Hi, we have an integrator who fits out an ocean observing network for one research institute, and they want a profiling float from us, about 60 a year. It drifts free, changes its own buoyancy, goes down to 2,000 m, and measures temperature and salinity on the way up. Then it sits at the surface and sends its data by satellite. It also carries the institute's own optical sensor on its side. Aim for a rise of about 0.1 m/s and 150 profiles over two years. The water is 1.025 kg/L at the surface and up to 1.04 at depth.

Two people launch it from small boats, so keep it under 55 kg ready for sea, no longer than 2.5 m, and with everything within 300 mm of its centreline. At the surface the radiating part of the antenna must stand at least 250 mm clear of calm water, with the float within 10 degrees of upright and not bobbing wildly in short waves. The CTD head is their standard one: 58 mm base, 16 mm pilot, four M5 on a 34 mm circle. The optical sensor weighs 1 kg and is 160 mm long, with a 78 mm body, an 88 mm head and a wet-mate plug at its back. It has to lie level, with 100 mm of open water between it and any deck of the float below. Deck handling puts 100 N sideways on the antenna's tip, 200 N down on the sensor and 1,400 N on the launch line.

Their safety people allow a 10.8 V battery and 90 W in normal running. They change batteries themselves on a bench, and that mustn't disturb whatever changes the buoyancy. We're a normal instrument maker: machining, sheet work, welding, printing and finishing in house, with outside suppliers for castings, mouldings, forgings, extrusions, springs, rubber and electronics.

---

**What the dive asks for**

At 2,000 m the sea stands at about 20.3 MPa. A float of 48.6 kg has to displace 47.4 L to hang in water of 1.025 kg/L and 46.7 L in water of 1.04. It needs more on top of that to lift the antenna, and the hull shrinks a little at depth. I therefore plan for a change of about 2 L. Speed asks for little: at 0.1 m/s the drag on a plan of 305 x 215 mm is about 0.4 N (½ x 1,025 x 0.1² x 0.066 x 1.2), or 40 cm³ of displacement.

**Moving two litres against the sea**

A screw-driven piston through the hull is the simple idea. At 60 mm diameter it needs 730 mm of stroke and 57 kN, and it has a sliding seal in sea water. I pump oil from inside the hull into a rubber bellows under it, and let the oil run back through a valve. No shaft passes through the hull. The bellows' end plate travels 140 mm in a flooded foot and moves 2.06 L.

**A hull that can float**

The hull is 6061-T6 tube, 173 mm outside and 152 mm bore, 1,300 mm long and 18.8 kg. The same tube in stainless steel would weigh about 55 kg, the whole allowance. Hoop stress at the bore is 2p·ro²/(ro² − ri²) = 178 MPa, and 185 MPa where a clamp groove takes 0.5 mm off the outside. Against a yield of 240 MPa that leaves a factor of 1.3. I estimate collapse at 270 bar and set the proof test at 230.

The sea presses each cap on with about 480 kN, which goes through its shoulder into the tube's end. Six M5 screws only retain the cap. They stand outside its two O-rings, so their holes can be wet.

**Lift without length**

The hull alone doesn't carry the load. Each extra 100 mm of tube gives about 0.96 kg of net lift. Syntactic foam of 500 kg/m³, some 8 L of it, gives 4.2 kg. Tube for the same lift would be 440 mm longer, and the float 2.68 m long. So a foam collar of 305 x 215 mm goes round the hull, high up, with batteries and pump low down.

A full-width collar 230 mm high would come within 46 mm of the sensor. The top 70 mm therefore covers only the side away from it, which leaves 116 mm of open water. The price is an offset lift that adds to the sensor's heel. An HDPE plate under the collar damps the heave.

**Pump and valve**

A bought three-piston pump of 0.115 cm³ a turn at 1,000 rpm gives 115 cm³ a minute, so a full stroke takes 18 minutes. Its hydraulic power at depth is 39 W. Twice the flow would take 78 W and leave 12 W for all losses. The ideal torque is 0.37 N m. An 80 W motor with a 5:1 planetary gear gives 0.6 N m, and a current limit holds it to 0.8. The coupling is good for 2 N m. A turned bell housing keeps the shafts in line, and pump and gearbox run in their own bearings. A check valve traps the oil, so the motor needs no brake.

The return valve is a normally shut solenoid poppet, with the sea at its side port so that pressure helps to close it. On its 1 mm seat the sea holds with 16 N plus the spring; the coil pulls 45 N. A 0.6 mm restrictor limits the flow to 38 cm³/s at 200 bar, so a 40 ms pulse is 1.5 cm³, fine enough to trim the speed. The same restrictor makes the float slow to leave the surface, where mainly the hull's partial vacuum draws the oil: I estimate 9 to 14 minutes.

**Where the oil waits**

A piston with an O-ring 119 mm across would take much of the spring's 37 N in friction. I use a rolling diaphragm, whose effective area of 103 cm² gives 2.06 L in 200 mm. The piston can go on to 216 mm, or 2.22 L, all that the bellows holds. A weeping valve then can't put sea pressure on the reservoir. The spring keeps the oil 35 to 185 mbar above the hull's air, which holds the fold out and feeds the pump.

**Antenna, sensor and launch line**

The antenna's sleeve starts 312 mm above the cap. A 100 N pull at the tip puts 46 N m on the 14 mm mast where it leaves its base, or 184 MPa. The mast's plain ends carry this moment, with the threads behind them.

If the sensor lay along a radius, it and its plug would reach 316 mm from the centreline even when touching the cap's neck. Laid square to the radius it stays within 250 mm. An acetal bracket and four band clamps hold it, with no holes in the hull.

The launch line pulls on an aluminium ring in two halves, clamped in the hull's groove. Two M6 screws at 2.5 kN each give π x 5 kN x 0.15 = 2.4 kN of friction, and the groove's shoulder backs it up.

**Batteries, boards and leads**

Three lithium packs of 10.8 V and 60 Ah hold 1,944 Wh. They stand between two acetal trays on hexagon posts. Boards and radio modules sit above the reservoir on two bent aluminium carriers. The leads of motor and valve run up one side through holes and notches in the trays and discs, and oil lines up the other. The cap's leads have service loops and plug into the top disc. On the boards, power plugs differ from signal plugs in pitch, and each kind of signal has its own pin count. With the two-pin plug of motor and valve, a pack plugged in at the motor's place would bypass its blocking diode, and the other packs could then charge it until its lithium cells burst or burn. The packs' plug is therefore three places wide, with the middle one empty. Its contacts are 7.92 mm apart and the pins for motor and valve 3.96 mm, so even if it is forced on there it meets only one pin. The plugs of motor and valve are alike, but they stay in when the packs are changed. Outside, one 8 mm cable joins the sensor to the cap.

**Making sixty a year**

The hull is bought as drawn and honed cylinder tube; its seal lands, mouths and ends are ground, and the clamp groove and screw holes are cut. Caps, housings and posts are turned, and foam, brackets and damping plate are milled. Flat aluminium discs and carriers are laser cut. The bellows and diaphragm are compression moulded in nitrile, since they need thin folded walls without a seam. Three zinc anodes on bare seats protect the hard-anodised hull.

**Putting it together and opening it**

The manifold goes into the lower cap, then the bellows under it. The chassis grows upward: engine, batteries, reservoir, electronics. The circuit is filled under vacuum before the boards go in. The tube slides over the stack, then foot, upper cap, collar and sensor follow. For new batteries, cap and tube come off. Three clips free the upper tray, which lifts 20 mm, and the packs come out sideways with the oil lines still connected.

**Check against the brief**

- Depth 2,000 m: to be tested. The tube's wall carries up to 185 MPa against 240, but the caps' ports and the tube's screw holes raise the stress locally, so each hull is proved at 230 bar. The CTD and the pressure transducer are bought for 2,000 dbar, and 20.3 MPa is 2,030: the transducer needs a wider range, and the institute has to confirm the CTD's.
- Water of 1.025 to 1.04 kg/L: met; the float is neutral from about 1.006 to 1.05. It can't surface in fresher water.
- Length 2.5 m: met, 2.24 m. Reach 300 mm: met, about 250 mm. Mass 55 kg: met, 48.6 kg trimmed.
- CTD fit: met, 58 mm base, 16 mm pilot, four M5 on 34 mm. Sensor fit: met, level in a 78 mm saddle. Open water under the sensor: met, 116 mm against 100.
- Antenna 250 mm clear: 312 mm above the cap. The reserve of 0.9 L should just bring the cap's top out; to be tested afloat.
- Upright within 10 degrees: I estimate 5 degrees of heel; to be tested, as is the motion in waves.
- 10.8 V: met. 90 W: open. 8 A x 10.8 V plus 1 W for the sensors is 87 W, but the 8 A assumes the losses of pump and gear. It must be measured at full depth pressure, and the gear slowed if it passes 8.2 A. A jammed pump reaches 108 W until it is stopped.
- Rise of 0.1 m/s: to be tested.
- 150 profiles: 13 Wh each, of which CTD and sensor take up to 5.6 Wh. The rest depends on how much oil is pumped at depth: a full stroke there takes about 26 Wh, so the pumping must be spread over the rise and its energy worked out. Then it is to be tested, as are two years of corrosion.
- Antenna load: the mast meets it, 184 MPa against 240; the socket mouths are to be tested. The neck of the base's stem, 9.6 mm with a 6 mm bore, can't carry the 55 N m there alone, and its M12 thread leaves no room to thicken it: the share of flange and pilot has to be calculated, and stem and port made larger if that is too small.
- Sensor load: only the bands' friction stops the bracket from sliding down; their tension has to be worked out, then tested.
- Launch line 1,400 N: to be tested. Friction alone holds 2.4 kN in a straight pull, but the line pulls 112 mm off the axis and tips the ring in its groove.
- Battery change: met. The packs' plug connects only at the packs' own headers, and the oil lines stay connected.

design.py (build123d, millimetres) builds the pieces and their assembly, and ends with product, the parts list, where each made piece names the folder of its shop programs. Its other words: bodies: what moves as one, the first standing still; joins: how the copies of a body hold; joints: a tree, each at 0 in the pose drawn; holds_by: the pair that keeps a setting, or hand, or load; loose: taken away before the rest moves; stops: copies that meet at the end of a range; couples: gears, screws, belts and cables; springs: their two ends; cables: drawn only; order: each copy with the way it comes from, and how far; show: about six seconds of the product at work; slings: cloth or cord fast to two bodies; yearly: how many are made in a year; spec: the ratings, loads, sizes and flows of such a product; drives: what moves each axis; tools: tool points with their payload; balances: it walks, flies, swims or balances; unit: two parts of one bought reducer or screw. Part 1 of 4:

FILE: design.py
"""Self-ballasting profiling float for 2,000 m, with a CTD, a satellite antenna and one side sensor."""
import math

from build123d import *


# ---------------------------------------------------------------- threads: major diameter, pitch, tap drill
M3, M4, M5, M6, M8 = (3, 0.5, 2.5), (4, 0.7, 3.3), (5, 0.8, 4.2), (6, 1, 5), (8, 1.25, 6.8)
M6F, M12F, M16F = (6, 0.5, 5.5), (12, 1.5, 10.5), (16, 1.5, 14.5)
G18 = (9.728, 0.907, 8.8)  # ISO 228 G1/8 oil ports
UNF716 = (11.11, 1.27, 9.9)  # 7/16-20 UNF bulkhead connector
CLEAR = {3: 3.4, 4: 4.5, 5: 5.5, 6: 6.6, 8: 9}
SINK_D = 12.2  # takes an ISO 10642 M5 head, 0.5 under the round wall

# ---------------------------------------------------------------- pressure hull
HULL_D, HULL_R = 173, 86.5
# Seamless cylinder tube, drawn and honed at the tube works, H8, its diameters within 0.3 of each other: 178 MPa at 2,000 m; it collapses at 270 bar, and is proved at 230
HULL_BORE = 152
TUBE_Z, TUBE_L = 300, 1300
# Each end is trued to a seal land, H7 and round within 0.03, which clears the tube's widest diameter; a coated cap has 0.10 to 0.16 of play in it
LAND_D, LAND_L = 152.2, 43
# The O-rings, 153 across, go in by a chamfer, pass the deburred screw holes in a mouth as wide as they are, and go up an 11 degree cone onto the land
MOUTH_D, MOUTH_L, MOUTH_CONE = 153, 15, 2  # lands, mouths and end faces are ground, since the tube is longer than the lathe
ENTRY_L, ENTRY_ANGLE = 2, 30
TUBE_END = [(MOUTH_D / 2 + ENTRY_L * math.tan(math.radians(ENTRY_ANGLE)), 0), (MOUTH_D / 2, ENTRY_L), (MOUTH_D / 2, MOUTH_L),
            (LAND_D / 2, MOUTH_L + MOUTH_CONE), (LAND_D / 2, LAND_L), (HULL_BORE / 2, LAND_L + MOUTH_CONE)]
ANODISE = 0.025  # what the hard coat adds to a face
SPIGOT_L, SPIGOT_PLAY = 42, 0.05 + 2 * ANODISE
SEAL_AT, SEAL_W, SEAL_DEEP, SEAL_CORD = (21, 30), 3.6, 2.2, 2.62  # the cord is squeezed 18 % between the anodised faces
RETAIN_AT, RETAIN_TAP, SKIRT_TAP = 9, 7.7, 9
CAP_BORE_R, CAP_LAND = 60, 16  # the hull screws' holes are wet: each cap keeps 5.8 of metal between the drill's point and its dry bore
RETAIN_ANGLES = range(0, 360, 60)
HULL_ANGLES = (-15, *RETAIN_ANGLES[1:])  # one screw stands off its place, so that tube and caps go together one way only
PRY_ANGLES, PRY_R, PRY_SLOT, PRY_DEEP = (127, 307), 88, (26, 13), 3  # two levers lift a cap off its O-rings
SPIGOT = [(MOUTH_D / 2 - SPIGOT_PLAY, 0), (MOUTH_D / 2 - SPIGOT_PLAY, MOUTH_L - 0.5), (LAND_D / 2 - SPIGOT_PLAY, MOUTH_L + MOUTH_CONE - 0.5),
          (LAND_D / 2 - SPIGOT_PLAY, SPIGOT_L - 3), (LAND_D / 2 - 0.9, SPIGOT_L)]

# upper cap, from its shoulder
UPPER_Z = TUBE_Z + TUBE_L
CAP_H, NECK_R, FLANGE_H, CONE_H = 100, 69, 22, 33
CAP_ROOF = 33
SPIGOT_END_R, SPIGOT_STEP = 68, -26  # the spigot is thinner behind its first seal
TOP_Z = UPPER_Z + CAP_H
PORT_R = 50
ANTENNA_AT, VACUUM_AT, PRESSURE_AT, SPARE_AT, CONNECTOR_AT = 102, 54, -11, -58, -110
SEALED_PORTS = (ANTENNA_AT, VACUUM_AT, PRESSURE_AT, SPARE_AT)
PORT_D, PORT_DEEP, PORT_LEAD_D = 16, 10.5, 17.2
SPOT_D, SPOT_DEEP, CONNECTOR_TAP = 25, 0.5, 24
CTD_PILOT_D, CTD_SCREW_R, CTD_SCREW_ANGLES = 16, 17, range(35, 360, 90)
UPPER_OUT = [*[(r, -s) for r, s in SPIGOT[::-1]], (HULL_R - 0.5, 0), (HULL_R, 0.5), (HULL_R, FLANGE_H, 3), (NECK_R, CONE_H, 5), (NECK_R, CAP_H, 1.5)]
UPPER_IN = [(SPIGOT_END_R + 1, -SPIGOT_L), (SPIGOT_END_R, 1 - SPIGOT_L), (SPIGOT_END_R, SPIGOT_STEP), (CAP_BORE_R, -CAP_LAND),
            (CAP_BORE_R, CAP_H - CAP_ROOF, 2), (0, CAP_H - CAP_ROOF), (0, CAP_H)]
UPPER_GROOVES = [(LAND_D / 2 - SEAL_DEEP, -s - SEAL_W, SEAL_W) for s in SEAL_AT]

# lower cap, from its shoulder
RIM_H, SKIRT_Z, NOSE_Z, WELL_Z, WELL_R = 10, -26, -46, -16, 63
SKIRT_R, CUFF_R, OIL_D = 79.9, 61, 4
BEAD_AT, BEAD_W, BEAD_DEEP = 8, 4, 1.2
LOWER_OUT = [(CUFF_R - 1, NOSE_Z), (CUFF_R, NOSE_Z + 2), (CUFF_R, SKIRT_Z), (SKIRT_R - 0.5, SKIRT_Z), (SKIRT_R, SKIRT_Z + 0.5), (SKIRT_R, -RIM_H),
             (HULL_R - 0.5, -RIM_H), (HULL_R, 0.5 - RIM_H), (HULL_R, -0.5), (HULL_R - 0.5, 0), *SPIGOT]
LOWER_IN = [(0, NOSE_Z), (0, WELL_Z), (CAP_BORE_R, WELL_Z, 2), (CAP_BORE_R, CAP_LAND), (WELL_R, CAP_LAND + 3), (WELL_R, SPIGOT_L - 1), (WELL_R + 1, SPIGOT_L)]
LOWER_GROOVES = [*[(LAND_D / 2 - SEAL_DEEP, s, SEAL_W) for s in SEAL_AT], (CUFF_R - BEAD_DEEP, NOSE_Z + BEAD_AT, BEAD_W)]
ANODE_R, ANODE_ANGLES, ANODE_H, ANODE_TAP, ANODE_TURNS = 72, (18, 42), 10, 8, range(0, 360, 120)
ANODE_SCREW_ANGLES = [turn + a for turn in ANODE_TURNS for a in ANODE_ANGLES]

# ---------------------------------------------------------------- foot and bladder
FOOT_D, FOOT_WALL, BASE_H, BASE_TOP = 170, 5, 10, 26
FOOT_L = TUBE_Z - RIM_H - BASE_H
FOOT_SCREW_AT, FOOT_TAP, FOOT_LEAD = 8, 13, 0.5
VENT_D, VENT_ANGLES = 12, range(30, 360, 60)
VENT_Z = TUBE_Z + SKIRT_Z - BASE_H - VENT_D / 2  # right under the cap, so that no air stays in the foot
FLOOD_R, BASE_WELL_R = 54, 62
BASE_OUT = [(FOOT_D / 2, 0, 6), (FOOT_D / 2, BASE_H), (SKIRT_R, BASE_H), (SKIRT_R, BASE_TOP - 1), (SKIRT_R - 1, BASE_TOP)]
BASE_IN = [(CLEAR[8] / 2, 0), (CLEAR[8] / 2, BASE_H), (BASE_WELL_R, BASE_H, 2), (BASE_WELL_R, BASE_TOP)]
BASE_SINK_D = 18.4
TRIM_D, TRIM_T, TRIM_COUNT = 90, 4, 1  # 175 g each in water; up to four, as found when the float is weighed
BLADDER_STROKE, FOLDS, FOLD_R, BLADDER_WALL, CUFF_L = 140, 5, 77.5, 2, 19  # it holds 2.2 L; 147 cm2 x 140 mm = 2.06 L of it moves
END_RIM, END_SEAT, END_BOSS_R = 16, 36, 56
END_H = TUBE_Z + NOSE_Z - BLADDER_STROKE - BASE_TOP
END_R, END_CROWN, END_LAND = 79.5, 1.5, (6, 10)  # the rim is crowned, so that it can't wedge in the foot
END_OUT = [(END_R - END_CROWN, 0), *[(END_R, z) for z in END_LAND], (END_R - END_CROWN, END_RIM), (CUFF_R, END_RIM), (CUFF_R, END_SEAT - 2),
           (CUFF_R - 1, END_SEAT), (END_BOSS_R, END_SEAT), (END_BOSS_R, END_H, 4)]
END_POCKET_D, END_POCKET = 20, 16  # room for the trim nut; the rest is solid, since a hollow would hold air
END_IN = [(END_POCKET_D / 2, 0), (END_POCKET_D / 2, END_POCKET), (0, END_POCKET), (0, END_H)]
END_GROOVES = [(CUFF_R - BEAD_DEEP, END_SEAT - BEAD_AT - BEAD_W, BEAD_W)]
BEAD_RING_R, BEAD_RING_H, BEAD_SQUEEZE, BEAD_SCREW_R, BEAD_SINK = 77, 16, 0.4, 70, (8, 5)
BEAD_RING_OUT = [(BEAD_RING_R - 0.5, 0), (BEAD_RING_R, 0.5), (BEAD_RING_R, BEAD_RING_H, 2)]
BEAD_RING_IN = [(CUFF_R + BLADDER_WALL + 0.5, 0), (CUFF_R + BLADDER_WALL - BEAD_SQUEEZE, 3), (CUFF_R + BLADDER_WALL - BEAD_SQUEEZE, BEAD_RING_H, 1.5)]
BLADDER_Z = BASE_TOP + END_SEAT
BLADDER_L = TUBE_Z + NOSE_Z - BLADDER_Z

# ---------------------------------------------------------------- manifold and engine
MANIFOLD_Z, MANIFOLD_H = TUBE_Z + WELL_Z, 46
MANIFOLD_X, MANIFOLD_Y, MANIFOLD_CORNER = (-48, 46), (-38, 22), 8
RETURN_LUG_X, RETURN_LUG_CORNER = 14, 8.5  # the block is wide only at the return port
MANIFOLD_SCREWS = [(x, y) for x in (-9, 9) for y in (-16, 16)]
MANIFOLD_TAP = 12
CHECK_X, BLEED_X, VALVE_X, RETURN_Y = -36, -18, 30, -28
GALLERY_Z, CROSS_Z, CROSS_D, PORT_TAP = 27, 10, 5, 9.5  # the sea stands at the valve's side port, and presses the poppet onto its seat
# The filter shuts the gallery's end, beyond the ports of pump and bladder: all oil for valve, jet and reservoir passes it, and only that way
FILTER_X, FILTER_D, FILTER_L, FILTER_STUD, FILTER_TAP = 10, 6.5, 38, 6, 8
# The restrictor passes 38 cm3 a second at 200 bar, so one 40 ms pulse is 1.5 cm3; at the surface the float sheds its reserve of 0.9 L in 9 to 14 minutes
JET_D, JET_SEAT, JET_L, JET_TAP = 0.6, 13, 6, 8
FACE_SEAL_D, FACE_SEAL_DEEP = 18, 1.4
CAVITY_TAP, CAVITY_DEEP, NOSE_D, NOSE_DEEP = 13, 23, 10, 31
VALVE_LIFT, VALVE_BORE = 1, 1
FITTING_L, SOCKET_L, CHECK_L = 20, 10, 30
LINE_D, LINE_WALL, LINE_BEND, HOSE_BEND = 6, 1, 12, 25
LINE_LEG = 24  # each end of the pressure line is straight for this length; its fitting needs 22
STRAINER_D, STRAINER_L, STRAINER_AT = 18, 60, 25  # in the suction line, above the engine disc
PUMP_D, PUMP_L, PUMP_PILOT_D, PUMP_SHAFT_D = 45, 78, 44, 8
PUMP_SCREW_R, PUMP_SCREW_ANGLES, INLET_Z, INLET_R = 33, range(45, 360, 90), -40, 25
GEAR_PILOT_D, GEAR_SCREW_R, GEAR_SHAFT_D, GEAR_L, MOTOR_L, RATIO = 28, 17.5, 12, 45, 77, 5
BELL_H, BELL_R, BELL_FLANGE_R, BELL_FLANGE_H, BELL_ROOF = 57, 26, 38, 8, 6
BELL_OUT = [(BELL_FLANGE_R - 0.5, 0), (BELL_FLANGE_R, 0.5), (BELL_FLANGE_R, BELL_FLANGE_H - 0.5), (BELL_FLANGE_R - 0.5, BELL_FLANGE_H),
            (BELL_R, BELL_FLANGE_H, 1), (BELL_R, BELL_H - 0.5), (BELL_R - 0.5, BELL_H)]
BELL_IN = [(PUMP_PILOT_D / 2 + 0.5, 0), (PUMP_PILOT_D / 2, 0.5), (PUMP_PILOT_D / 2, BELL_H - BELL_ROOF), (GEAR_PILOT_D / 2, BELL_H - BELL_ROOF), (GEAR_PILOT_D / 2, BELL_H)]
COUPLING_Z, COUPLING_L, SET_SCREW_Z, KEY_HOLE_D = 10, 36, (17, 39), 10

# ---------------------------------------------------------------- chassis
DISC_D, GLIDE_D = 150, HULL_BORE - 0.4  # both trays, the bonnet's flange and the top disc are acetal, and centre the stack in the honed bore
POST_R, POST_ANGLES, POST_AF, POST_STUD, POST_TAP, POST_NECK_D = 68, (90, 210, 330), 10, 12, 14, 8  # each post screws into the one under it
POST_RELIEF = (2.3, -2, 2)
LINE_Z, LINE_RISE = MANIFOLD_Z + MANIFOLD_H + CHECK_L - SOCKET_L, 2 * (LINE_LEG + LINE_BEND)
MOTOR_GAP, BATTERY_GAP, CUP_GAP, LONG_GAP = 182, 180, 183, 216
LID_LIFT = 20  # with its three clips off, the upper tray lifts on the posts' necks, and the packs come out sideways
ENGINE_T, TRAY_T, POCKET_DEEP, GUIDE_T, TOP_T = 5, 12, 8, 5, 6
LID_GROOVE = (3, TRAY_T, 0.75)  # for a clip DIN 6799 6
CUP_FLANGE, BONNET_FLANGE = 8, 6
CHASSIS_Z = TUBE_Z + SPIGOT_L
ENGINE_Z = LINE_Z + LINE_RISE + FITTING_L - SOCKET_L + PUMP_L
BELL_Z = ENGINE_Z + ENGINE_T
TRAY_Z = BELL_Z + MOTOR_GAP
LID_Z = TRAY_Z + TRAY_T + BATTERY_GAP
CUP_Z = LID_Z + TRAY_T + CUP_GAP + CUP_FLANGE
GUIDE_Z = CUP_Z + BONNET_FLANGE + LONG_GAP
BAY_Z, BAY_H = GUIDE_Z + GUIDE_T, 230
SPACERS = {  # length, stud, and the neck that a tray sits on
    "Engine spacer": (ENGINE_Z - CHASSIS_Z, POST_STUD, 0), "Motor spacer": (MOTOR_GAP, ENGINE_T + POST_STUD, 0), "Battery spacer": (TRAY_T + BATTERY_GAP, POST_STUD, TRAY_T),
    "Cup spacer": (TRAY_T + CUP_GAP, POST_STUD, TRAY_T + LID_LIFT), "Long spacer": (LONG_GAP, CUP_FLANGE + BONNET_FLANGE + POST_STUD, 0)}
WAY_R, WAY_D, WAY_SPREAD = 65, 9, 14  # holes for oil lines and leads, each side of a post
TRAY_WAY_R, TRAY_WAY_D, TRAY_HOLE = 61, 17, POST_NECK_D + 0.3  # the upper tray lifts past the oil lines' bends
SUCTION_AT, RETURN_AT = POST_ANGLES[2] + WAY_SPREAD, POST_ANGLES[2] - WAY_SPREAD
MOTOR_WAY, VALVE_WAY = POST_ANGLES[1] - WAY_SPREAD, POST_ANGLES[1] + WAY_SPREAD
HOSE_R, FILL_AT = 46, 120
NOTCH_W, NOTCH_Y, NOTCH_CORNER = 38, -66, 3.5  # the harness passes here
LIGHT_D, LIGHT_R, LIGHT_ANGLES = 22, 56, (30, 150, 270)
CELL_D, CELL_PITCH, PACK_H, PACK_ANGLES = 34, 33.5, 192, (30, 150, 270)
PACK_LEAD_R, PACK_WAY_D = 35, 16  # a pack's lead passes with its plug on
CELL_X = CELL_PITCH / math.sqrt(3) + 1
ROW_X = CELL_X + CELL_PITCH * math.sqrt(3) / 2
CELLS = [(CELL_X, 0), (CELL_X, -CELL_PITCH), (ROW_X, -CELL_PITCH / 2), (ROW_X, CELL_PITCH / 2)]
PACK_Z, PAD_T, POCKET_PLAY = TRAY_Z + TRAY_T - POCKET_DEEP, 6, 0.3

# ---------------------------------------------------------------- reservoir, from the top of the cup
WORKING_STROKE = 200  # 103 cm2 x 200 mm = 2.06 L
STROKE = 216  # 2.22 L: if the valve weeps, the cup takes all the oil that the bladder holds before the piston stops
CUP_R, CUP_WALL, CUP_FLOOR, SEAT_R, SEAT_DEEP = 59.5, 2, 10, 63.5, 3
PISTON_R, PISTON_H, CROWN_T, PISTON_ROD_D, PISTON_ROD_L, ROD_SEAT = 55, 114, 8, 10, 350, 4
DIAPHRAGM_T, DIAPHRAGM_RIM, STOP_R, STUD_L = 1, 2, 7, 18
RETAINER_R, RETAINER_T, STAND_R, STAND_H = 54, 4, 12, 3  # it backs the diaphragm's whole crown, and stands on a boss, so nothing can cover the cup's ports
RETAINER_H = STAND_H + RETAINER_T
RIM_GAP, HUB_R = 0.8 * DIAPHRAGM_RIM, 13  # only the diaphragm's rim and hub are squeezed
STOP_H = RETAINER_H + RIM_GAP
CROWN_Z = -STROKE / 2
# The spring presses with 37 to 188 N: the oil stays 35 to 185 mbar over the hull's air, which holds the fold out and feeds the pump.
SPRING_D, SPRING_WIRE, SPRING_COILS, SPRING_FREE = 76, 4.5, 14, 375  # it stands in a seat of the piston, and between the heads of the carrier screws
SPRING_SEAT_R, SPRING_SEAT = SPRING_D / 2 + 0.5, 4
SPRING_Z = CUP_Z + CROWN_Z + CROWN_T
SPRING_L = GUIDE_Z - SPRING_Z
CUP_INSIDE = CROWN_Z - DIAPHRAGM_T - RETAINER_H
CUP_BOTTOM = CUP_INSIDE - CUP_FLOOR
FLANGE_SCREW_R, FLANGE_SCREW_ANGLES = 69, range(0, 360, 60)
CUP_OUT = [(CUP_R + CUP_WALL, CUP_BOTTOM, 2), (CUP_R + CUP_WALL, -CUP_FLANGE), (DISC_D / 2, -CUP_FLANGE), (DISC_D / 2, 0)]
CUP_IN = [(0, CUP_BOTTOM), (0, CUP_INSIDE), (CUP_R, CUP_INSIDE, 2), (CUP_R, -SEAT_DEEP), (SEAT_R, -SEAT_DEEP), (SEAT_R, 0)]
BONNET_H, BONNET_NOSE = 123, RIM_GAP - SEAT_DEEP
BONNET_OUT = [(SEAT_R - 0.4, BONNET_NOSE), (SEAT_R - 0.1, BONNET_NOSE + 0.3), (SEAT_R - 0.1, 0), (GLIDE_D / 2, 0), (GLIDE_D / 2, BONNET_FLANGE - 1),
              (GLIDE_D / 2 - 1, BONNET_FLANGE), (CUP_R + CUP_WALL, BONNET_FLANGE), (CUP_R + CUP_WALL, BONNET_H)]
BONNET_IN = [(CUP_R, BONNET_NOSE, 1), (CUP_R, BONNET_H - 1), (CUP_R + 1, BONNET_H)]
PISTON_OUT = [(PISTON_R, 0, 4), (PISTON_R, PISTON_H - 0.5), (PISTON_R - 0.5, PISTON_H)]
PISTON_IN = [(0, 0), (0, CROWN_T), (SPRING_SEAT_R, CROWN_T), (SPRING_SEAT_R, CROWN_T + SPRING_SEAT), (PISTON_R - 3, CROWN_T + SPRING_SEAT, 2), (PISTON_R - 3, PISTON_H)]
RETAINER_OUT = [(STAND_R - 0.5, 0), (STAND_R, 0.5), (STAND_R, STAND_H), (RETAINER_R - 0.3, STAND_H), (RETAINER_R, STAND_H + 0.3), (RETAINER_R, RETAINER_H, 0.5),
                (STOP_R, RETAINER_H), (STOP_R, STOP_H), (M6[0] / 2, STOP_H), (M6[0] / 2, RETAINER_H + STUD_L - 0.7), (M6[0] / 2 - 0.7, RETAINER_H + STUD_L)]
RETAINER_GROOVES = [(2.3, STOP_H + 0.4, 2)]
PISTON_ROD_OUT = [(PISTON_ROD_D / 2 - 0.5, 0), (PISTON_ROD_D / 2, 0.5), (PISTON_ROD_D / 2, PISTON_ROD_L - 1), (PISTON_ROD_D / 2 - 1, PISTON_ROD_L)]
PISTON_ROD_TAP, MAGNET_SEAT = 16, (6.1, 10)
BUSH_D, BUSH_L, BUSH_END = 16, 21, -7
BUSH_OUT = [(BUSH_D / 2 - 0.6, BUSH_END), (BUSH_D / 2 - 0.05, BUSH_END + 1), (BUSH_D / 2 - 0.05, 0), (BUSH_D / 2 + 0.045, 1), (BUSH_D / 2 + 0.045, GUIDE_T),
            (11, GUIDE_T), (11, GUIDE_T + 3), (BUSH_D / 2, GUIDE_T + 3),
            (BUSH_D / 2, BUSH_L - 0.5), (BUSH_D / 2 - 0.5, BUSH_L)]
BUSH_IN = [(PISTON_ROD_D / 2 + 0.6, BUSH_END), (PISTON_ROD_D / 2 + 0.1, BUSH_END + 0.5), (PISTON_ROD_D / 2 + 0.1, BUSH_L)]
BUSH_GROOVES = [(7.6, -1.2, 1.1)]  # for a circlip DIN 471 16
REED_L, STEM_L, LEVEL_X, START_R, START_AT = 38, 140, 19, 67, 236
REED_SHORT = 8  # at each end of the working stroke the magnet is so far short of a reed's middle; the reed closes 2 mm before, as set by its thread
LEVEL_MAGNET_Z = CUP_Z + CROWN_Z + CROWN_T - ROD_SEAT + PISTON_ROD_L - MAGNET_SEAT[1] / 2
GAUGE_SIZE, ROD_WAY_D = (14, 220, 4), 12  # a strip beside the rod reads the magnet's place within 0.1 mm, or 1 cm3

# ---------------------------------------------------------------- electronics bay
CARRIER_W, CARRIER_T, CARRIER_BEND, CARRIER_FLANGE, CARRIER_Y = 96, 2, 2, 24, 14
CARRIER_NUT_X, CARRIER_NUT_OUT = 30, 15
CLINCH_HOLE, STANDOFF_HOLE, STANDOFF_L, BOARD_T, BOARD_HOLE = 5.4, 4.2, 8, 1.6, 3.2
NAV_SIZE, NAV_Y = (90, 190), 112
NAV_HOLES = [(x, y) for x in (-40, 40) for y in (-90, 0, 90)]
ACQ_SIZE, ACQ_Y = (90, 70), 54
ACQ_HOLES = [(x, y) for x in (-40, 40) for y in (-30, 30)]
MODULES = {"Modem": (45, 41, 13, 187), "GPS receiver": (34, 24, 8, 142), "Setup radio": (34, 20, 8, 112)}  # width, height, thickness, place
MODULE_EAR = 4
NAV_POSTS = [(x, y + NAV_Y) for x, y in NAV_HOLES]
ACQ_POSTS = [(x, y + ACQ_Y) for x, y in ACQ_HOLES]
MODULE_POSTS = [(side * (w / 2 + MODULE_EAR), y) for w, _, _, y in MODULES.values() for side in (-1, 1)]
# The packs' plug is three places wide and empty in the middle: on the header of motor or valve it would meet one pin only
PACK_PLUGS, PACK_PLACES = {"J1": (-28, -82), "J2": (-14, -82), "J3": (0, -82)}, 3
POWER_PLUGS = {"J4": (13, -82), "J5": (26, -82)}  # motor, valve
PINS = {"Power plug": 2, "Switch plug": 2, "Gauge plug": 3, "Serial plug": 4, "Depth plug": 5, "Module plug": 6, "Modem plug": 7}
SWITCH_PLUGS = {"J6": (-34, -20), "J7": (34, -24), "J13": (-34, -30)}  # bare contacts: start switch, reservoir empty, reservoir full
SERIAL_PLUGS = {"J8": (-20, 84), "J12": (32, -11)}  # 10.8 V and RS232: CTD, link
MODULE_PLUGS = {"J10": (32, 30), "J11": (32, 12)}  # 3.3 V and serial: GPS, radio
MODEM_PLUG, DEPTH_PLUG, GAUGE_PLUG = (32, 75), (19, 86), (-26, 0)  # J9, 5 V; J14, 3.3 V and I2C; J15, 3.3 V and analogue
ACQ_PLUGS = {"J1": (-30, 19), "J2": (30, 19), "J3": (30, 5), "J4": (30, -9)}  # link, side sensor, two spare sensor ports
POWER_PLUG_H, POWER_PITCH, POWER_PIN_HOLE, SIGNAL_PLUG_H, SIGNAL_PITCH = 16.5, 3.96, 1.7, 9.8, 2.5  # JST VH and XH
DRYER_X, DRYER_H = 40, 9
# the cap's leads plug into the top disc, at the tube's mouth
CTD_SOCKET, PAYLOAD_SOCKET, DEPTH_SOCKET = (12, -47), (-22, 47), (28, -47)  # M8 with 4 pins, M8 with 6 pins, M5: none takes another's plug
COAX_SOCKETS = [(18, 47), (0, 47)]  # modem and radio
M8F, M5F, SMA = (8, 1), (5, 0.5), (6.35, 0.706)  # IEC 61076-2-104 M8 x 1; IEC 61076-2-105 M5 x 0.5; SMA 1/4-36
PANEL_HOLES = [([CTD_SOCKET, PAYLOAD_SOCKET], M8F), ([DEPTH_SOCKET], M5F), (COAX_SOCKETS, SMA)]
FEED_ABOVE, FEED_BELOW, FEED_PLAY = 24, 14, 0.3

# ---------------------------------------------------------------- collar and damping plate
COLLAR_L, COLLAR_W, COLLAR_CORNER, COLLAR_BORE = 305, 215, 20, 174
COLLAR_Z, SLAB_H, TOP_SLAB_H, STEP_X, STEP_CORNER = 1330, 80, 70, -33, 10
TIE_R, TIE_ANGLES, TIE_HOLE, TIE_WELL_D, TIE_WELL = 100, (-60, 60, 180), 7, 18, 18
GRIP_CORD, GRIP_SEAT_D, GRIP_SEAT = 5, 181, 6.5  # two O-rings between the slabs keep the collar from turning on the hull
TIE_Z, LONG_TIE, SHORT_TIE = 1143, 410, 146
PLATE_X, PLATE_CORNERS, PLATE_T, PLATE_Z = -58, (4, 34), 8, 1162  # it lies under the raised part of the collar
ROPE_R, ROPE_AT, ROPE_D, ROPE_SINK_D, ROPE_LUG = 112, 35, 16, 19, 17  # the launch line goes through plate and ring
NUT_H, WASHER_T, TIE_SLEEVE_D, TIE_SLEEVE_WALL = 5.2, 1.6, 8, 0.8
TIE_SLEEVE_Z = PLATE_Z + PLATE_T + WASHER_T + NUT_H
TIE_SLEEVE_L = COLLAR_Z - WASHER_T - TIE_SLEEVE_Z  # it sets the collar's height
# The ring is two halves of the hull's own alloy, so that neither sun nor creep loosens it. Its screws pull with 2.5 kN each, and friction alone holds 2.4 kN;
# the groove's shoulder alone bears the launch line's 1,400 N with under 100 MPa, against a yield of 240
RING_R, RING_BORE_R, RING_LUG, RING_H = 97, HULL_R - 0.5, 9, 12
HULL_GROOVE = (RING_BORE_R, PLATE_Z - RING_H - TUBE_Z - 0.2, RING_H + 0.2)
RING_GAP, EAR_X, EAR_Y, EAR_CORNER, RING_SCREW_Y, RING_TAP = 1, 26, 107, 2, 101, 16
MAGNET_H, TAG_L = 38, 75  # the start magnet stands on the plate
MAGNET_Z = PLATE_Z + PLATE_T + MAGNET_H / 2

# ---------------------------------------------------------------- fittings on the cap, from its top
STEM_END, KNOB_END, STEM_PILOT = -31, -23, -10  # the white plugs go in finger-tight, and the sea seats them
PILOT_PLAY = 0.04 + 2 * ANODISE
PORT_STEM, KNOB_STEM = [[(4.9, end), (M12F[0] / 2, end + 1.1), (M12F[0] / 2, STEM_PILOT), (PORT_D / 2 - 0.6, STEM_PILOT), (PORT_D / 2 - PILOT_PLAY, STEM_PILOT + 1.5),
                         (PORT_D / 2 - PILOT_PLAY, 0)] for end in (STEM_END, KNOB_END)]
PORT_SEAL_Z, VACUUM_THREAD = -6, 9
PORT_GROOVES = [(4.8, STEM_PILOT - 3, 3), (6.65, PORT_SEAL_Z, 2.5)]
SPARE_OUT = [*PORT_STEM, (15.5, 0), (15.5, 7, 2)]
KNOB_H, KNOB_DIMPLE = 22, (3, 2)
KNOB_OUT = [*KNOB_STEM, (13.5, 0), (13.5, KNOB_H, 2)]
MAST_D, MAST_L = 14, 208
# The mast's plain ends sit in base and head and carry the moment, 184 MPa with 100 N at the tip; seal and thread lie behind them
MAST_BORE, MAST_SEAT, MAST_THREAD, MAST_TAP, MAST_SEAL_AT, MAST_SEAL_W, COAX_D, COAX_X = 6, 20, 13, 15, 15, 2, 2, 1.3
MAST_BASE_H, MAST_BASE_R, MAST_FLATS, MAST_FLATS_Z = 80, 11, 19, 70
MAST_BASE_OUT = [*PORT_STEM, (13, 0), (13, 5.5), (12.5, 6), (MAST_BASE_R, 6, 1), (MAST_BASE_R, MAST_BASE_H - 1), (MAST_BASE_R - 1, MAST_BASE_H)]
MAST_SOCKET = [(MAST_D / 2 + 0.5, 0), (MAST_D / 2, -1.5), (MAST_D / 2, -MAST_SEAT)]
MAST_END = [(4.9, -MAST_SEAT - MAST_THREAD), (M12F[0] / 2, 1.1 - MAST_SEAT - MAST_THREAD), (M12F[0] / 2, -MAST_SEAT), (MAST_D / 2 - 0.4, -MAST_SEAT),
            (MAST_D / 2 - PILOT_PLAY, 0.5 - MAST_SEAT), (MAST_D / 2 - PILOT_PLAY, 0.5), (MAST_D / 2, 1.5)]
MAST_OUT = [*MAST_END, *[(r, MAST_L - z) for r, z in MAST_END[::-1]]]
MAST_SEALS = (-MAST_SEAL_AT, MAST_L + MAST_SEAL_AT)
MAST_RELIEFS = [(5, -MAST_SEAT - 3, 3), (5, MAST_L + MAST_SEAT, 3)]
MAST_GROOVES = [(5.85, z - MAST_SEAL_W / 2, MAST_SEAL_W) for z in MAST_SEALS]
SLEEVE_D, SLEEVE_BORE, SLEEVE_L, TIP_SEAT = 35, 23, 220, 16
HEAD_SEAT, HEAD_H, ELEMENT_SEAT = 24, 52, (12, 6)
HEAD_OUT = [(8.5, 0), (9, 0.5), (9, 6), (14, 19), (14, HEAD_SEAT), (SLEEVE_BORE / 2 - 0.1, HEAD_SEAT), (SLEEVE_BORE / 2 - 0.1, HEAD_H - 1), (SLEEVE_BORE / 2 - 1.1, HEAD_H)]
ELEMENT_Z, ELEMENT_L = MAST_BASE_H + MAST_L + HEAD_H, 175
ELEMENT_OUT = [(7, 0), (7, 110), (9.5, 114), (9.5, ELEMENT_L, 3)]
SLEEVE_OUT = [(SLEEVE_D / 2, 0, 3), (SLEEVE_D / 2, SLEEVE_L - 0.3), (SLEEVE_D / 2 - 0.3, SLEEVE_L)]
SLEEVE_SCREW_Z, SLEEVE_SCREW_AT = SLEEVE_L - 10, -118
TIP_OUT = [(SLEEVE_BORE / 2 - 1.1, -TIP_SEAT), (SLEEVE_BORE / 2 - 0.1, 1 - TIP_SEAT), (SLEEVE_BORE / 2 - 0.1, 0), (SLEEVE_D / 2, 0), (SLEEVE_D / 2, 5, 3), (8, 8)]
SLEEVE_Z = TOP_Z + MAST_BASE_H + MAST_L + HEAD_SEAT
CTD_R, GUARD_Z, GUARD_L, GUARD_D, GUARD_BORE = 29, 36, 214, 50, 44
SLOT_L, SLOT_W, SLOT_Z, SLOT_ANGLES = 40, 16, (42, 90, 138, 186), (20, 80, 140)  # each goes through both walls
GUARD_SCREW_Z, GUARD_SCREW_ANGLES = 8, (50, 170, 290)
EXHAUST_R, EXHAUST_AT, EXHAUST_D = 40, 170, 15
CELL_R, CELL_AT, INTAKE_Z = 8, -25, 250
IMPELLER_Z = 10
HOSE_BORE, BARB = 9.5, [(4.6, -12), (5.5, -6), (5, -6), (5, 0)]

# ---------------------------------------------------------------- side sensor; x points from the hull toward it
BRACKET_AT, BRACKET_W, BRACKET_T, HORN_X, HORN_R = 217, 104, 18, 130, 4
BAY_X, BAY_R = 157, 52
BRACKET_SCREWS = [(92, -42), (92, 42)]
BAND_W, BAND_T = 12, 3
CABLE_D, CABLE_TIE_AT, BAND_TIE_AT, TIE_W = 8, 34, 88, 2.5  # the ties' places along the upper band's two straight runs
SENSOR_X, SENSOR_Z, SENSOR_D, SENSOR_BACK, SENSOR_NECK, SENSOR_FRONT, SENSOR_HEAD_D = 178, UPPER_Z + CAP_H / 2, 78, 42, -42, -118, 88
SADDLE_H, SADDLE_W, SADDLE_BACK_R, SADDLE_X, SADDLE_NOSE_W, SADDLE_NOSE_X, SADDLE_TAP = CAP_H - 2 * BRACKET_T, 100, 89, 127, 72, 152, 14
WINDOW_X, WINDOW_W, WINDOW_L = 116, 12, 66
STRAP_Y, STRAP_W = 19, 14
SOCKET_AT = (-9, -26)

UP = (Align.CENTER, Align.CENTER, Align.MIN)
DOWN = (Align.CENTER, Align.CENTER, Align.MAX)
CUT = Mode.SUBTRACT


# ================================================================ sketches and places
def polar(r, angle):
    return r * math.cos(math.radians(angle)), r * math.sin(math.radians(angle))


def around(r, angles):
    return [polar(r, a) for a in angles]


def radial(angle, r, z):
    """A place on a round wall, its z pointing outward."""
    return Rot(0, 0, angle) * Pos(r, 0, z) * Rot(0, 90, 0)


def outline(points):
    """A sketch through corners (x, y), or (x, y, radius) where they are rounded."""
    with BuildSketch() as sketch:
        with BuildLine():
            Polyline([p[:2] for p in points], close=True)
        make_face()
        for x, y, radius in (p for p in points if len(p) > 2):
            fillet(sketch.vertices().sort_by_distance((x, y, 0))[0], radius)
    return sketch.sketch


def section(outside, inside=None):
    """Half the section of a round piece; both lists run upward in (radius, z)."""
    inside = inside or [(0, outside[0][1]), (0, outside[-1][1])]
    return Plane.XZ * outline([*outside, *inside[::-1]])


def groove(r, z, width):
    return section([(r + 15, z), (r + 15, z + width)], [(r, z), (r, z + width)])


def drilled(d, depth):
    """The section of a blind hole with its drill point, down from z = 0."""
    return [(0, -depth - 0.3 * d), (d / 2, -depth), (d / 2, 0)]


def tapped(thread, depth):
    """The room of a blind tapped hole, down from z = 0."""
    d, pitch, drill = thread
    with BuildPart() as hole:
        revolve(Plane.XZ * outline([*drilled(drill, depth + 2 * pitch)[:2], (drill / 2, -depth), (d / 2, -depth), (d / 2, 0), (0, 0)]), Axis.Z)
    return hole.part


def sunk(d, sink_d, depth):
    """The room of a countersunk clearance hole, down from z = 0."""
    with BuildPart() as hole:
        revolve(section([(d / 2, -depth), (d / 2, (d - sink_d) / 2), (sink_d / 2 + 1, 1)]), Axis.Z)
    return hole.part


def tangent_angle(a, b):
    """Direction of the outward normal of a band that runs anticlockwise from circle a to circle b."""
    return math.degrees(math.atan2(b[1] - a[1], b[0] - a[0]) - math.acos((a[2] - b[2]) / math.dist(a[:2], b[:2])))


def belt(circles, grow=0):
    """The sketch inside a taut band round circles (x, y, r), listed anticlockwise."""
    normals = [tangent_angle(a, b) for a, b in zip(circles, [*circles[1:], circles[0]])]

    def on(circle, angle):
        return Vector(circle[:2]) + Vector(polar(circle[2] + grow, angle))

    with BuildSketch() as sketch:
        with BuildLine():
            for k, circle in enumerate(circles):
                come, leave = normals[k - 1], normals[k]
                ThreePointArc(on(circle, come), on(circle, come + (leave - come) % 360 / 2), on(circle, leave))
                Line(on(circle, leave), on(circles[(k + 1) % len(circles)], leave))
        make_face()
    return sketch.sketch


def hexagon(across):
    with BuildSketch() as sketch:
        RegularPolygon(across / 2, 6, major_radius=False)
    return sketch.sketch


def cut_corners(x0, x1, y, left, right):
    """An oblong from x0 to x1 and -y to y with its corners cut."""
    return [(x0 + left, -y), (x1 - right, -y), (x1, right - y), (x1, y - right), (x1 - right, y), (x0 + left, y), (x0, y - left), (x0, left - y)]


def harness_notch():
    with BuildSketch() as sketch:
        with Locations((0, NOTCH_Y - 10)):
            RectangleRounded(NOTCH_W, 20, NOTCH_CORNER)
    return sketch.sketch


# ================================================================ pressure hull
def pry_slots():
    with BuildSketch() as sketch:
        with Locations(*[Rot(0, 0, a) * Pos(PRY_R, 0) for a in PRY_ANGLES]):
            SlotOverall(*PRY_SLOT, rotation=90)
    return sketch.sketch


def make_hull_tube():
    with BuildPart() as tube:
        revolve(section([(HULL_R, 0), (HULL_R, TUBE_L)], [*TUBE_END, *[(r, TUBE_L - s) for r, s in TUBE_END[::-1]]]), Axis.Z)
        revolve(groove(*HULL_GROOVE), Axis.Z, mode=CUT)
        with Locations(*[radial(a, HULL_R, z) for a in HULL_ANGLES for z in (RETAIN_AT, TUBE_L - RETAIN_AT)]):
            add(sunk(CLEAR[5], SINK_D, 12), mode=CUT)
    return tube.part


def make_upper_cap():
    with BuildPart() as cap:
        revolve(section(UPPER_OUT, UPPER_IN), Axis.Z)
        for g in UPPER_GROOVES:
            revolve(groove(*g), Axis.Z, mode=CUT)
        extrude(pry_slots(), PRY_DEEP, mode=CUT)
        with Locations(*[radial(a, SPIGOT[0][0], -RETAIN_AT) for a in HULL_ANGLES]):
            add(tapped(M5, RETAIN_TAP), mode=CUT)
        with Locations((0, 0, CAP_H)):
            Hole(CTD_PILOT_D / 2, CAP_ROOF + 2)
            with Locations(*around(CTD_SCREW_R, CTD_SCREW_ANGLES)):
                Hole(CLEAR[5] / 2, CAP_ROOF + 2)
            with Locations(*around(PORT_R, SEALED_PORTS)):
                CounterSinkHole(PORT_D / 2, PORT_LEAD_D / 2, PORT_DEEP, 60)
                Hole(M12F[0] / 2, CAP_ROOF + 2)
            with Locations(polar(PORT_R, CONNECTOR_AT)):
                CounterBoreHole(UNF716[0] / 2, SPOT_D / 2, SPOT_DEEP, CONNECTOR_TAP)
                Hole(UNF716[2] / 2, CAP_ROOF + 2)
    return cap.part


def make_lower_cap():
    with BuildPart() as cap:
        revolve(section(LOWER_OUT, LOWER_IN), Axis.Z)
        for g in LOWER_GROOVES:
            revolve(groove(*g), Axis.Z, mode=CUT)
        Hole(OIL_D / 2)
        extrude(pry_slots(), -PRY_DEEP, mode=CUT)
        with Locations(*[radial(a, SPIGOT[0][0], RETAIN_AT) for a in HULL_ANGLES]):
            add(tapped(M5, RETAIN_TAP), mode=CUT)
        with Locations(*[radial(a, SKIRT_R, -RIM_H - FOOT_SCREW_AT) for a in RETAIN_ANGLES]):
            add(tapped(M5, SKIRT_TAP), mode=CUT)
        with Locations(*[(x, y, SPIGOT_L) for x, y in around(POST_R, POST_ANGLES)]):
            add(tapped(M6, POST_TAP), mode=CUT)
        with Locations(*[(x, y, WELL_Z) for x, y in MANIFOLD_SCREWS]):
            add(tapped(M6, MANIFOLD_TAP), mode=CUT)
        with Locations(*[Pos(x, y, SKIRT_Z) * Rot(180, 0, 0) for x, y in around(ANODE_R, ANODE_SCREW_ANGLES)]):
            add(tapped(M4, ANODE_TAP), mode=CUT)
    return cap.part


# ================================================================ foot and bladder
def make_foot_tube():
    with BuildPart() as tube:
        Cylinder(FOOT_D / 2, FOOT_L, rotation=(0, 0, 15), align=UP)
        Hole(FOOT_D / 2 - FOOT_WALL)
        chamfer(tube.edges().filter_by(GeomType.CIRCLE).group_by(SortBy.RADIUS)[0], FOOT_LEAD)
        with Locations(*[radial(a, FOOT_D / 2, z) for a in RETAIN_ANGLES for z in (FOOT_SCREW_AT, FOOT_L - FOOT_SCREW_AT)]):
            add(sunk(CLEAR[5], SINK_D, 8), mode=CUT)
        with Locations(*[radial(a, FOOT_D / 2, VENT_Z) for a in VENT_ANGLES]):
            Hole(VENT_D / 2, 8)
    return tube.part


def make_foot_base():
    with BuildPart() as base:
        revolve(section(BASE_OUT, BASE_IN), Axis.Z)
        with Locations(Rot(180, 0, 0)):
            add(sunk(CLEAR[8], BASE_SINK_D, BASE_H), mode=CUT)
        with Locations(*around(FLOOD_R, VENT_ANGLES)):
            Hole(VENT_D / 2)
        with Locations(*[radial(a, SKIRT_R, BASE_H + FOOT_SCREW_AT) for a in RETAIN_ANGLES]):
            add(tapped(M5, FOOT_TAP), mode=CUT)
    return base.part


def make_trim_weight():
    with BuildPart() as weight:
        Cylinder(TRIM_D / 2, TRIM_T, align=UP)
        Hole(CLEAR[8] / 2)
    return weight.part


def bladder_walls():
    """Outer and inner line of the bellows, from the lower cuff to the upper one."""
    pitch, rim, root = BLADDER_L / FOLDS, CUFF_R + BLADDER_WALL, CUFF_R - 1
    outer, inner = [], []
    for k in range(FOLDS):
        below, above = CUFF_R if k == 0 else root, CUFF_R if k == FOLDS - 1 else root
        inner += [(below, k * pitch + 4.5, 3), (FOLD_R - 0.5, (k + 0.5) * pitch, 3), (above, (k + 1) * pitch - 4.5, 3)]
        outer += [(below + BLADDER_WALL, k * pitch + 3.5, 1), (FOLD_R + 2.5, (k + 0.5) * pitch, 5), (above + BLADDER_WALL, (k + 1) * pitch - 3.5, 1)]
    cuff = [(CUFF_R, CUFF_L), (CUFF_R, BEAD_AT + BEAD_W - 0.2), (CUFF_R - 1, BEAD_AT + BEAD_W - 1), (CUFF_R - 1, BEAD_AT + 1), (CUFF_R, BEAD_AT + 0.2)]
    return ([(rim, -CUFF_L), *outer, (rim, BLADDER_L + CUFF_L)],
            [*[(r, -s) for r, s in cuff], *inner, *[(r, BLADDER_L + s) for r, s in cuff[::-1]]])


def make_bladder():
    with BuildPart() as bladder:
        revolve(section(*bladder_walls()), Axis.Z)
    return bladder.part


BEAD_SCREWS = around(BEAD_SCREW_R, RETAIN_ANGLES)


def make_bladder_end():
    with BuildPart() as end:
        revolve(section(END_OUT, END_IN), Axis.Z)
        for g in END_GROOVES:
            revolve(groove(*g), Axis.Z, mode=CUT)
        with Locations(*[Pos(x, y, 0) * Rot(180, 0, 0) for x, y in BEAD_SCREWS]):
            CounterBoreHole(CLEAR[4] / 2, BEAD_SINK[0] / 2, BEAD_SINK[1], END_RIM + 1)
    return end.part


def make_bead_ring():
    with BuildPart() as ring:
        revolve(section(BEAD_RING_OUT, BEAD_RING_IN), Axis.Z)
        with Locations(*BEAD_SCREWS):
            Hole(M4[0] / 2)
    return ring.part


def make_cuff_band():
    r = CUFF_R + BLADDER_WALL - BEAD_SQUEEZE
    with BuildPart() as band:
        with BuildSketch():
            Circle(r + 0.8)
            with Locations((r + 1.5, 0)):
                RectangleRounded(4, 10, 1)
            Circle(r, mode=CUT)
        extrude(amount=5, both=True)
    return band.part


def make_anode():
    middle, spread = sum(ANODE_ANGLES) / 2, 18
    with BuildPart() as anode:
        with BuildSketch():
            SlotArc(CenterArc((0, 0), ANODE_R, middle - spread, 2 * spread, mode=Mode.PRIVATE), 12)
        extrude(amount=-ANODE_H)
        with Locations(*around(ANODE_R, ANODE_ANGLES)):
            Hole(CLEAR[4] / 2)
    return anode.part


# ================================================================ manifold and engine
MANIFOLD_BAR = cut_corners(*MANIFOLD_X, MANIFOLD_Y[1], MANIFOLD_CORNER, MANIFOLD_CORNER)
MANIFOLD_OUTLINE = [MANIFOLD_BAR[0], (RETURN_LUG_X, -MANIFOLD_Y[1], RETURN_LUG_CORNER), (RETURN_LUG_X, MANIFOLD_Y[0], 3), (MANIFOLD_X[1] - MANIFOLD_CORNER, MANIFOLD_Y[0]),
                    (MANIFOLD_X[1], MANIFOLD_Y[0] + MANIFOLD_CORNER), *MANIFOLD_BAR[3:]]
GALLERY_MOUTH = Pos(MANIFOLD_X[0], 0, GALLERY_Z) * Rot(0, -90, 0)
CROSS_MOUTH = Pos(VALVE_X, MANIFOLD_Y[1], CROSS_Z) * Rot(-90, 0, 0)
RETURN_MOUTH = Pos(VALVE_X, RETURN_Y, MANIFOLD_H)
FILTER_SEAT, GALLERY_L = Pos(FILTER_X, 0, GALLERY_Z) * Rot(0, -90, 0), FILTER_X - MANIFOLD_X[0]
OIL_PORTS = [  # each G1/8 port, and how deep and how wide its passage is drilled
    (GALLERY_MOUTH, VALVE_X - MANIFOLD_X[0] - 6, M6F[2]), (CROSS_MOUTH, MANIFOLD_Y[1] - RETURN_Y + 2, CROSS_D),
    *[(Pos(x, 0, MANIFOLD_H), MANIFOLD_H - GALLERY_Z, OIL_D) for x in (CHECK_X, BLEED_X)], (RETURN_MOUTH, MANIFOLD_H - CROSS_Z + 1, M5[2])]


def make_manifold():
    with BuildPart() as block:
        extrude(outline(MANIFOLD_OUTLINE), MANIFOLD_H)
        with Locations(*MANIFOLD_SCREWS):
            Hole(CLEAR[6] / 2)
        with Locations(Rot(180, 0, 0)):
            CounterBoreHole(OIL_D / 2, FACE_SEAL_D / 2, FACE_SEAL_DEEP, GALLERY_Z)
        for mouth, depth, d in OIL_PORTS:
            revolve(mouth * (Plane.XZ * outline([*drilled(d, depth), (0, 0)])), Axis(mouth.position, Plane(mouth).z_dir), mode=CUT)
            with Locations(mouth):
                add(tapped(G18, PORT_TAP), mode=CUT)
        with Locations(GALLERY_MOUTH):
            CounterBoreHole(M6F[0] / 2, G18[2] / 2, GALLERY_L, GALLERY_L + FILTER_TAP)
        with Locations(RETURN_MOUTH):
            CounterBoreHole(M5[0] / 2, G18[2] / 2, JET_SEAT, JET_SEAT + JET_TAP)
        with Locations((VALVE_X, 0, MANIFOLD_H)):
            CounterBoreHole(M16F[2] / 2, M16F[0] / 2, CAVITY_TAP, CAVITY_DEEP)
            CounterBoreHole(OIL_D / 2, NOSE_D / 2, NOSE_DEEP, MANIFOLD_H - CROSS_Z)
            add(revolve(section(drilled(M16F[2], CAVITY_DEEP), [(0, 0)]), Axis.Z, mode=Mode.PRIVATE), mode=CUT)  # the drill's cone leads the valve's seal in
    return block.part


def make_port_plug():
    with BuildPart() as plug:
        revolve(section([(G18[0] / 2, -8), (G18[0] / 2, 0), (7, 0), (7, 3, 0.8)]), Axis.Z)
        extrude(Plane.XY.offset(3) * hexagon(5), -5, mode=CUT)
    return plug.part

def make_filter():
    """A thimble, from its seat; the oil goes in through the windows and out through the stud."""
    # 650 mm2 of woven mesh lies round the windows
    outside = [*shank(M6F[0], FILTER_STUD), (M6F[0] / 2, 0), (4.2, 0), (4.2, 2), (FILTER_D / 2, 2), (FILTER_D / 2, FILTER_L, 0.5)]
    with BuildPart() as screen:
        revolve(section(outside, [(OIL_D / 2, -FILTER_STUD), (OIL_D / 2, FILTER_L - 5), (0, FILTER_L - 5), (0, FILTER_L)]), Axis.Z)
        extrude(Plane.XY.offset(FILTER_L) * hexagon(3), -3, mode=CUT)
        with Locations(*[Pos(0, 0, z) * Rot(0, 0, 90 * k) for k, z in enumerate(range(6, FILTER_L - 6, 4))]):
            Cylinder(1.5, FILTER_D + 1, rotation=(90, 0, 0), mode=CUT)
    return screen.part


def make_strainer():
    end = SOCKET_L + 3
    barrel = [(5, 0), (5, end), (STRAINER_D / 2, end, 2), (STRAINER_D / 2, STRAINER_L - end, 2), (5, STRAINER_L - end), (5, STRAINER_L)]
    with BuildPart() as strainer:
        revolve(section(barrel), Axis.Z)
        for z in (0, STRAINER_L - 11):
            extrude(Plane.XY.offset(z) * hexagon(14), 11)
        with Locations(Pos(0, 0, STRAINER_L), Rot(180, 0, 0)):
            CounterBoreHole(OIL_D / 2, LINE_D / 2, SOCKET_L)
    return strainer.part


def make_bleed_valve():
    """A needle with a hose nipple in a G1/8 body, screwed shut."""
    with BuildPart() as valve:
        revolve(section([(G18[0] / 2, -8), (G18[0] / 2, 0), (7, 0), (7, 3), (3.5, 3), (3.5, 20), (2.5, 20), (2.5, 23), (3.2, 23), (2.2, 27)]), Axis.Z)
        extrude(Plane.XY.offset(3) * hexagon(10), 6)
        extrude(Plane.XY.offset(14) * hexagon(8), 6)
        with Locations((0, 0, 27)):
            Hole(1, 12)
        with Locations(Pos(0, 0, -8) * Rot(180, 0, 0)):
            Hole(1.5, 8)
    return valve.part


def make_restrictor():
    with BuildPart() as jet:
        revolve(section([*shank(M5[0], JET_L), (M5[0] / 2, 0), (3.5, 0), (3.5, 2.5, 0.5)], [(1, -JET_L), (1, -2), (JET_D / 2, -1.5), (JET_D / 2, 2.5)]), Axis.Z)
        extrude(Plane.XY.offset(2.5) * hexagon(2.5), -3, mode=CUT)
    return jet.part


def make_fitting(length=FITTING_L):
    with BuildPart() as fitting:
        revolve(section([(G18[0] / 2, -8), (G18[0] / 2, 0), (5, 0), (5, length)]), Axis.Z)
        extrude(hexagon(14), length - 13)
        extrude(Plane.XY.offset(length) * hexagon(14), -11)
        with Locations((0, 0, length)):
            CounterBoreHole(OIL_D / 2, LINE_D / 2, SOCKET_L)
    return fitting.part


def make_check_valve():
    with BuildPart() as valve:
        add(make_fitting(CHECK_L))
        with Locations((0, 0, 8)):
            Cylinder(3.5, 8, mode=CUT)
        with Locations((0, 0, 10.3)):
            Sphere(2.8)
    return valve.part


def make_elbow():
    reach = HOSE_R - INLET_R
    with BuildPart() as elbow:
        revolve(section([(G18[0] / 2, -8), (G18[0] / 2, 0), (5.5, 0), (5.5, reach)]), Axis.Z)
        extrude(hexagon(14), 6)
        with Locations((0, 0, reach)):
            Box(13, 13, 13)
            Cylinder(OIL_D / 2, reach + 8, align=DOWN, mode=CUT)
        with Locations(Pos(0, 0, reach) * Rot(0, -90, 0)):
            with Locations((0, 0, 6)):
                Cylinder(5, 8, align=UP)
            with Locations((0, 0, 13)):
                add(extrude(hexagon(14), 11, mode=Mode.PRIVATE))
            with Locations((0, 0, 24)):
                CounterBoreHole(OIL_D / 2, LINE_D / 2, SOCKET_L, 25)
    return elbow.part


def make_fill_valve():
    """A self-sealing nipple, shut as it is with no hose on it."""
    with BuildPart() as valve:
        revolve(section([(G18[0] / 2, -8), (G18[0] / 2, 0), (5.5, 0), (5.5, 12)]), Axis.Z)
        extrude(hexagon(14), 5)
        with Locations((0, 0, 12)):
            Box(12, 12, 12)
            Cylinder(OIL_D / 2, 20, align=DOWN, mode=CUT)
        with Locations(radial(0, 6, 12)):
            add(revolve(section([(5, 0), (5, 6), (4, 7), (4, 9), (5, 10), (5, 12), (3.5, 13), (3.5, 18, 0.5)]), Axis.Z, mode=Mode.PRIVATE))
    return valve.part


VALVE_SEAT, ARMATURE_TOP = -22, 40


def make_valve():
    outside = [(4.4, -30), (4.97, -29.2), (4.97, -28), (3.85, -28), (3.85, -26), (4.97, -26), (4.97, -23), (6, -22.5), (6, -11), (8, -11), (8, 0), (9, 0), (9, 10),
               (17, 10, 1), (17, 52, 1), (9, 52), (9, 58, 1)]
    inside = [(VALVE_BORE / 2, -30), (VALVE_BORE / 2, VALVE_SEAT), (3, VALVE_SEAT), (3, -14), (2.03, -14), (2.03, 12), (5.05, 12), (5.05, ARMATURE_TOP + VALVE_LIFT),
              (0, ARMATURE_TOP + VALVE_LIFT), (0, 58)]
    with BuildPart() as valve:
        revolve(section(outside, inside), Axis.Z)
        with BuildSketch():
            add(hexagon(22))
            Circle(6, mode=CUT)
        extrude(amount=8)
        with Locations((0, 0, GALLERY_Z - MANIFOLD_H)):
            Cylinder(1.5, 13, rotation=(90, 0, 0), mode=CUT)
    return valve.part


def make_poppet():
    with BuildPart() as poppet:
        revolve(section([(1.5, VALVE_SEAT), (2, VALVE_SEAT + 0.5), (2, 13), (5, 13), (5, ARMATURE_TOP)]), Axis.Z)
    return poppet.part


def make_pump():
    outside = [(PUMP_D / 2, -PUMP_L, 2), (PUMP_D / 2, -8), (BELL_FLANGE_R, -8), (BELL_FLANGE_R, 0), (PUMP_PILOT_D / 2 - 0.02, 0), (PUMP_PILOT_D / 2 - 0.02, 8.5), (PUMP_PILOT_D / 2 - 0.5, 9)]
    inside = [(0, -PUMP_L), (0, -22), (15, -22), (15, -8), (PUMP_SHAFT_D / 2 + 0.03, -8), (PUMP_SHAFT_D / 2 + 0.03, 9)]
    with BuildPart() as pump:
        revolve(section(outside, inside), Axis.Z)
        with Locations(*around(PUMP_SCREW_R, PUMP_SCREW_ANGLES)):
            Hole(M5[0] / 2)
        with Locations(radial(SUCTION_AT, INLET_R, INLET_Z)):
            Cylinder(9, 6, align=DOWN)
        with Locations(radial(SUCTION_AT, INLET_R, INLET_Z), Pos(0, 0, -PUMP_L) * Rot(180, 0, 0)):
            add(tapped(G18, PORT_TAP + 0.5), mode=CUT)
    return pump.part


def make_pump_shaft():
    with BuildPart() as shaft:
        revolve(section([(14.9, -21.9), (14.9, -8.1), (PUMP_SHAFT_D / 2, -8.1), (PUMP_SHAFT_D / 2, 28.5), (PUMP_SHAFT_D / 2 - 0.5, 29)]), Axis.Z)
        with Locations((PUMP_SHAFT_D / 2, 0, 16)):
            Box(1, 8, 14, align=UP, mode=CUT)
    return shaft.part


def make_bell_housing():
    with BuildPart() as bell:
        revolve(section(BELL_OUT, BELL_IN), Axis.Z)
        with Locations(*around(PUMP_SCREW_R, PUMP_SCREW_ANGLES)):
            Hole(CLEAR[5] / 2)
        with Locations(*[(x, y, BELL_H) for x, y in around(GEAR_SCREW_R, PUMP_SCREW_ANGLES)]):
            Hole(CLEAR[4] / 2, BELL_ROOF)
        with Locations(*[radial(0, BELL_R, z) for z in SET_SCREW_Z]):
            Hole(KEY_HOLE_D / 2, 7)
    return bell.part


def make_coupling():
    with BuildPart() as coupling:
        Cylinder(12.5, COUPLING_L, rotation=(0, 0, 45), align=UP)
        Cylinder(PUMP_SHAFT_D / 2 + 0.01, COUPLING_L, rotation=(0, 0, 45), align=UP, mode=CUT)
        with Locations((0, 0, 14.5)):
            Cylinder(GEAR_SHAFT_D / 2 + 0.01, COUPLING_L, rotation=(0, 0, 45), align=UP, mode=CUT)
        for k, z in enumerate((15.5, 17.5, 19.5, 21.5)):
            with Locations(Rot(0, 0, 90 * (k // 2) + 180 * k) * Pos(9, 0, z)):
                Box(26, 26, 0.8, mode=CUT)
        with Locations(*[radial(0, 12.5, z - COUPLING_Z) for z in SET_SCREW_Z]):
            Hole(M4[0] / 2, 11)
    return coupling.part


def make_gearmotor():
    top = GEAR_L + MOTOR_L
    outside = [(GEAR_PILOT_D / 2 - 0.5, -3), (GEAR_PILOT_D / 2 - 0.02, -2.5), (GEAR_PILOT_D / 2 - 0.02, 0), (21, 0), (21, GEAR_L), (20, GEAR_L), (20, top, 2)]
    inside = [(GEAR_SHAFT_D / 2 + 0.03, -3), (GEAR_SHAFT_D / 2 + 0.03, 18), (16, 18), (16, 38), (3.03, 38), (3.03, GEAR_L + 8), (13.5, GEAR_L + 8), (13.5, top - 10),
              (3.03, top - 10), (3.03, top - 3), (0, top - 3), (0, top)]
    with BuildPart() as case:
        revolve(section(outside, inside), Axis.Z)
        with Locations(*[Pos(x, y, 0) * Rot(180, 0, 0) for x, y in around(GEAR_SCREW_R, PUMP_SCREW_ANGLES)]):
            add(tapped(M4, 8), mode=CUT)
    return case.part


def make_gear_output():
    with BuildPart() as output:
        revolve(section([(GEAR_SHAFT_D / 2 - 0.5, -24), (GEAR_SHAFT_D / 2, -23.5), (GEAR_SHAFT_D / 2, 18.1), (15.5, 18.1), (15.5, 26)]), Axis.Z)
        with Locations((GEAR_SHAFT_D / 2, 0, -25)):
            Box(1, 12, 15, align=UP, mode=CUT)
    return output.part
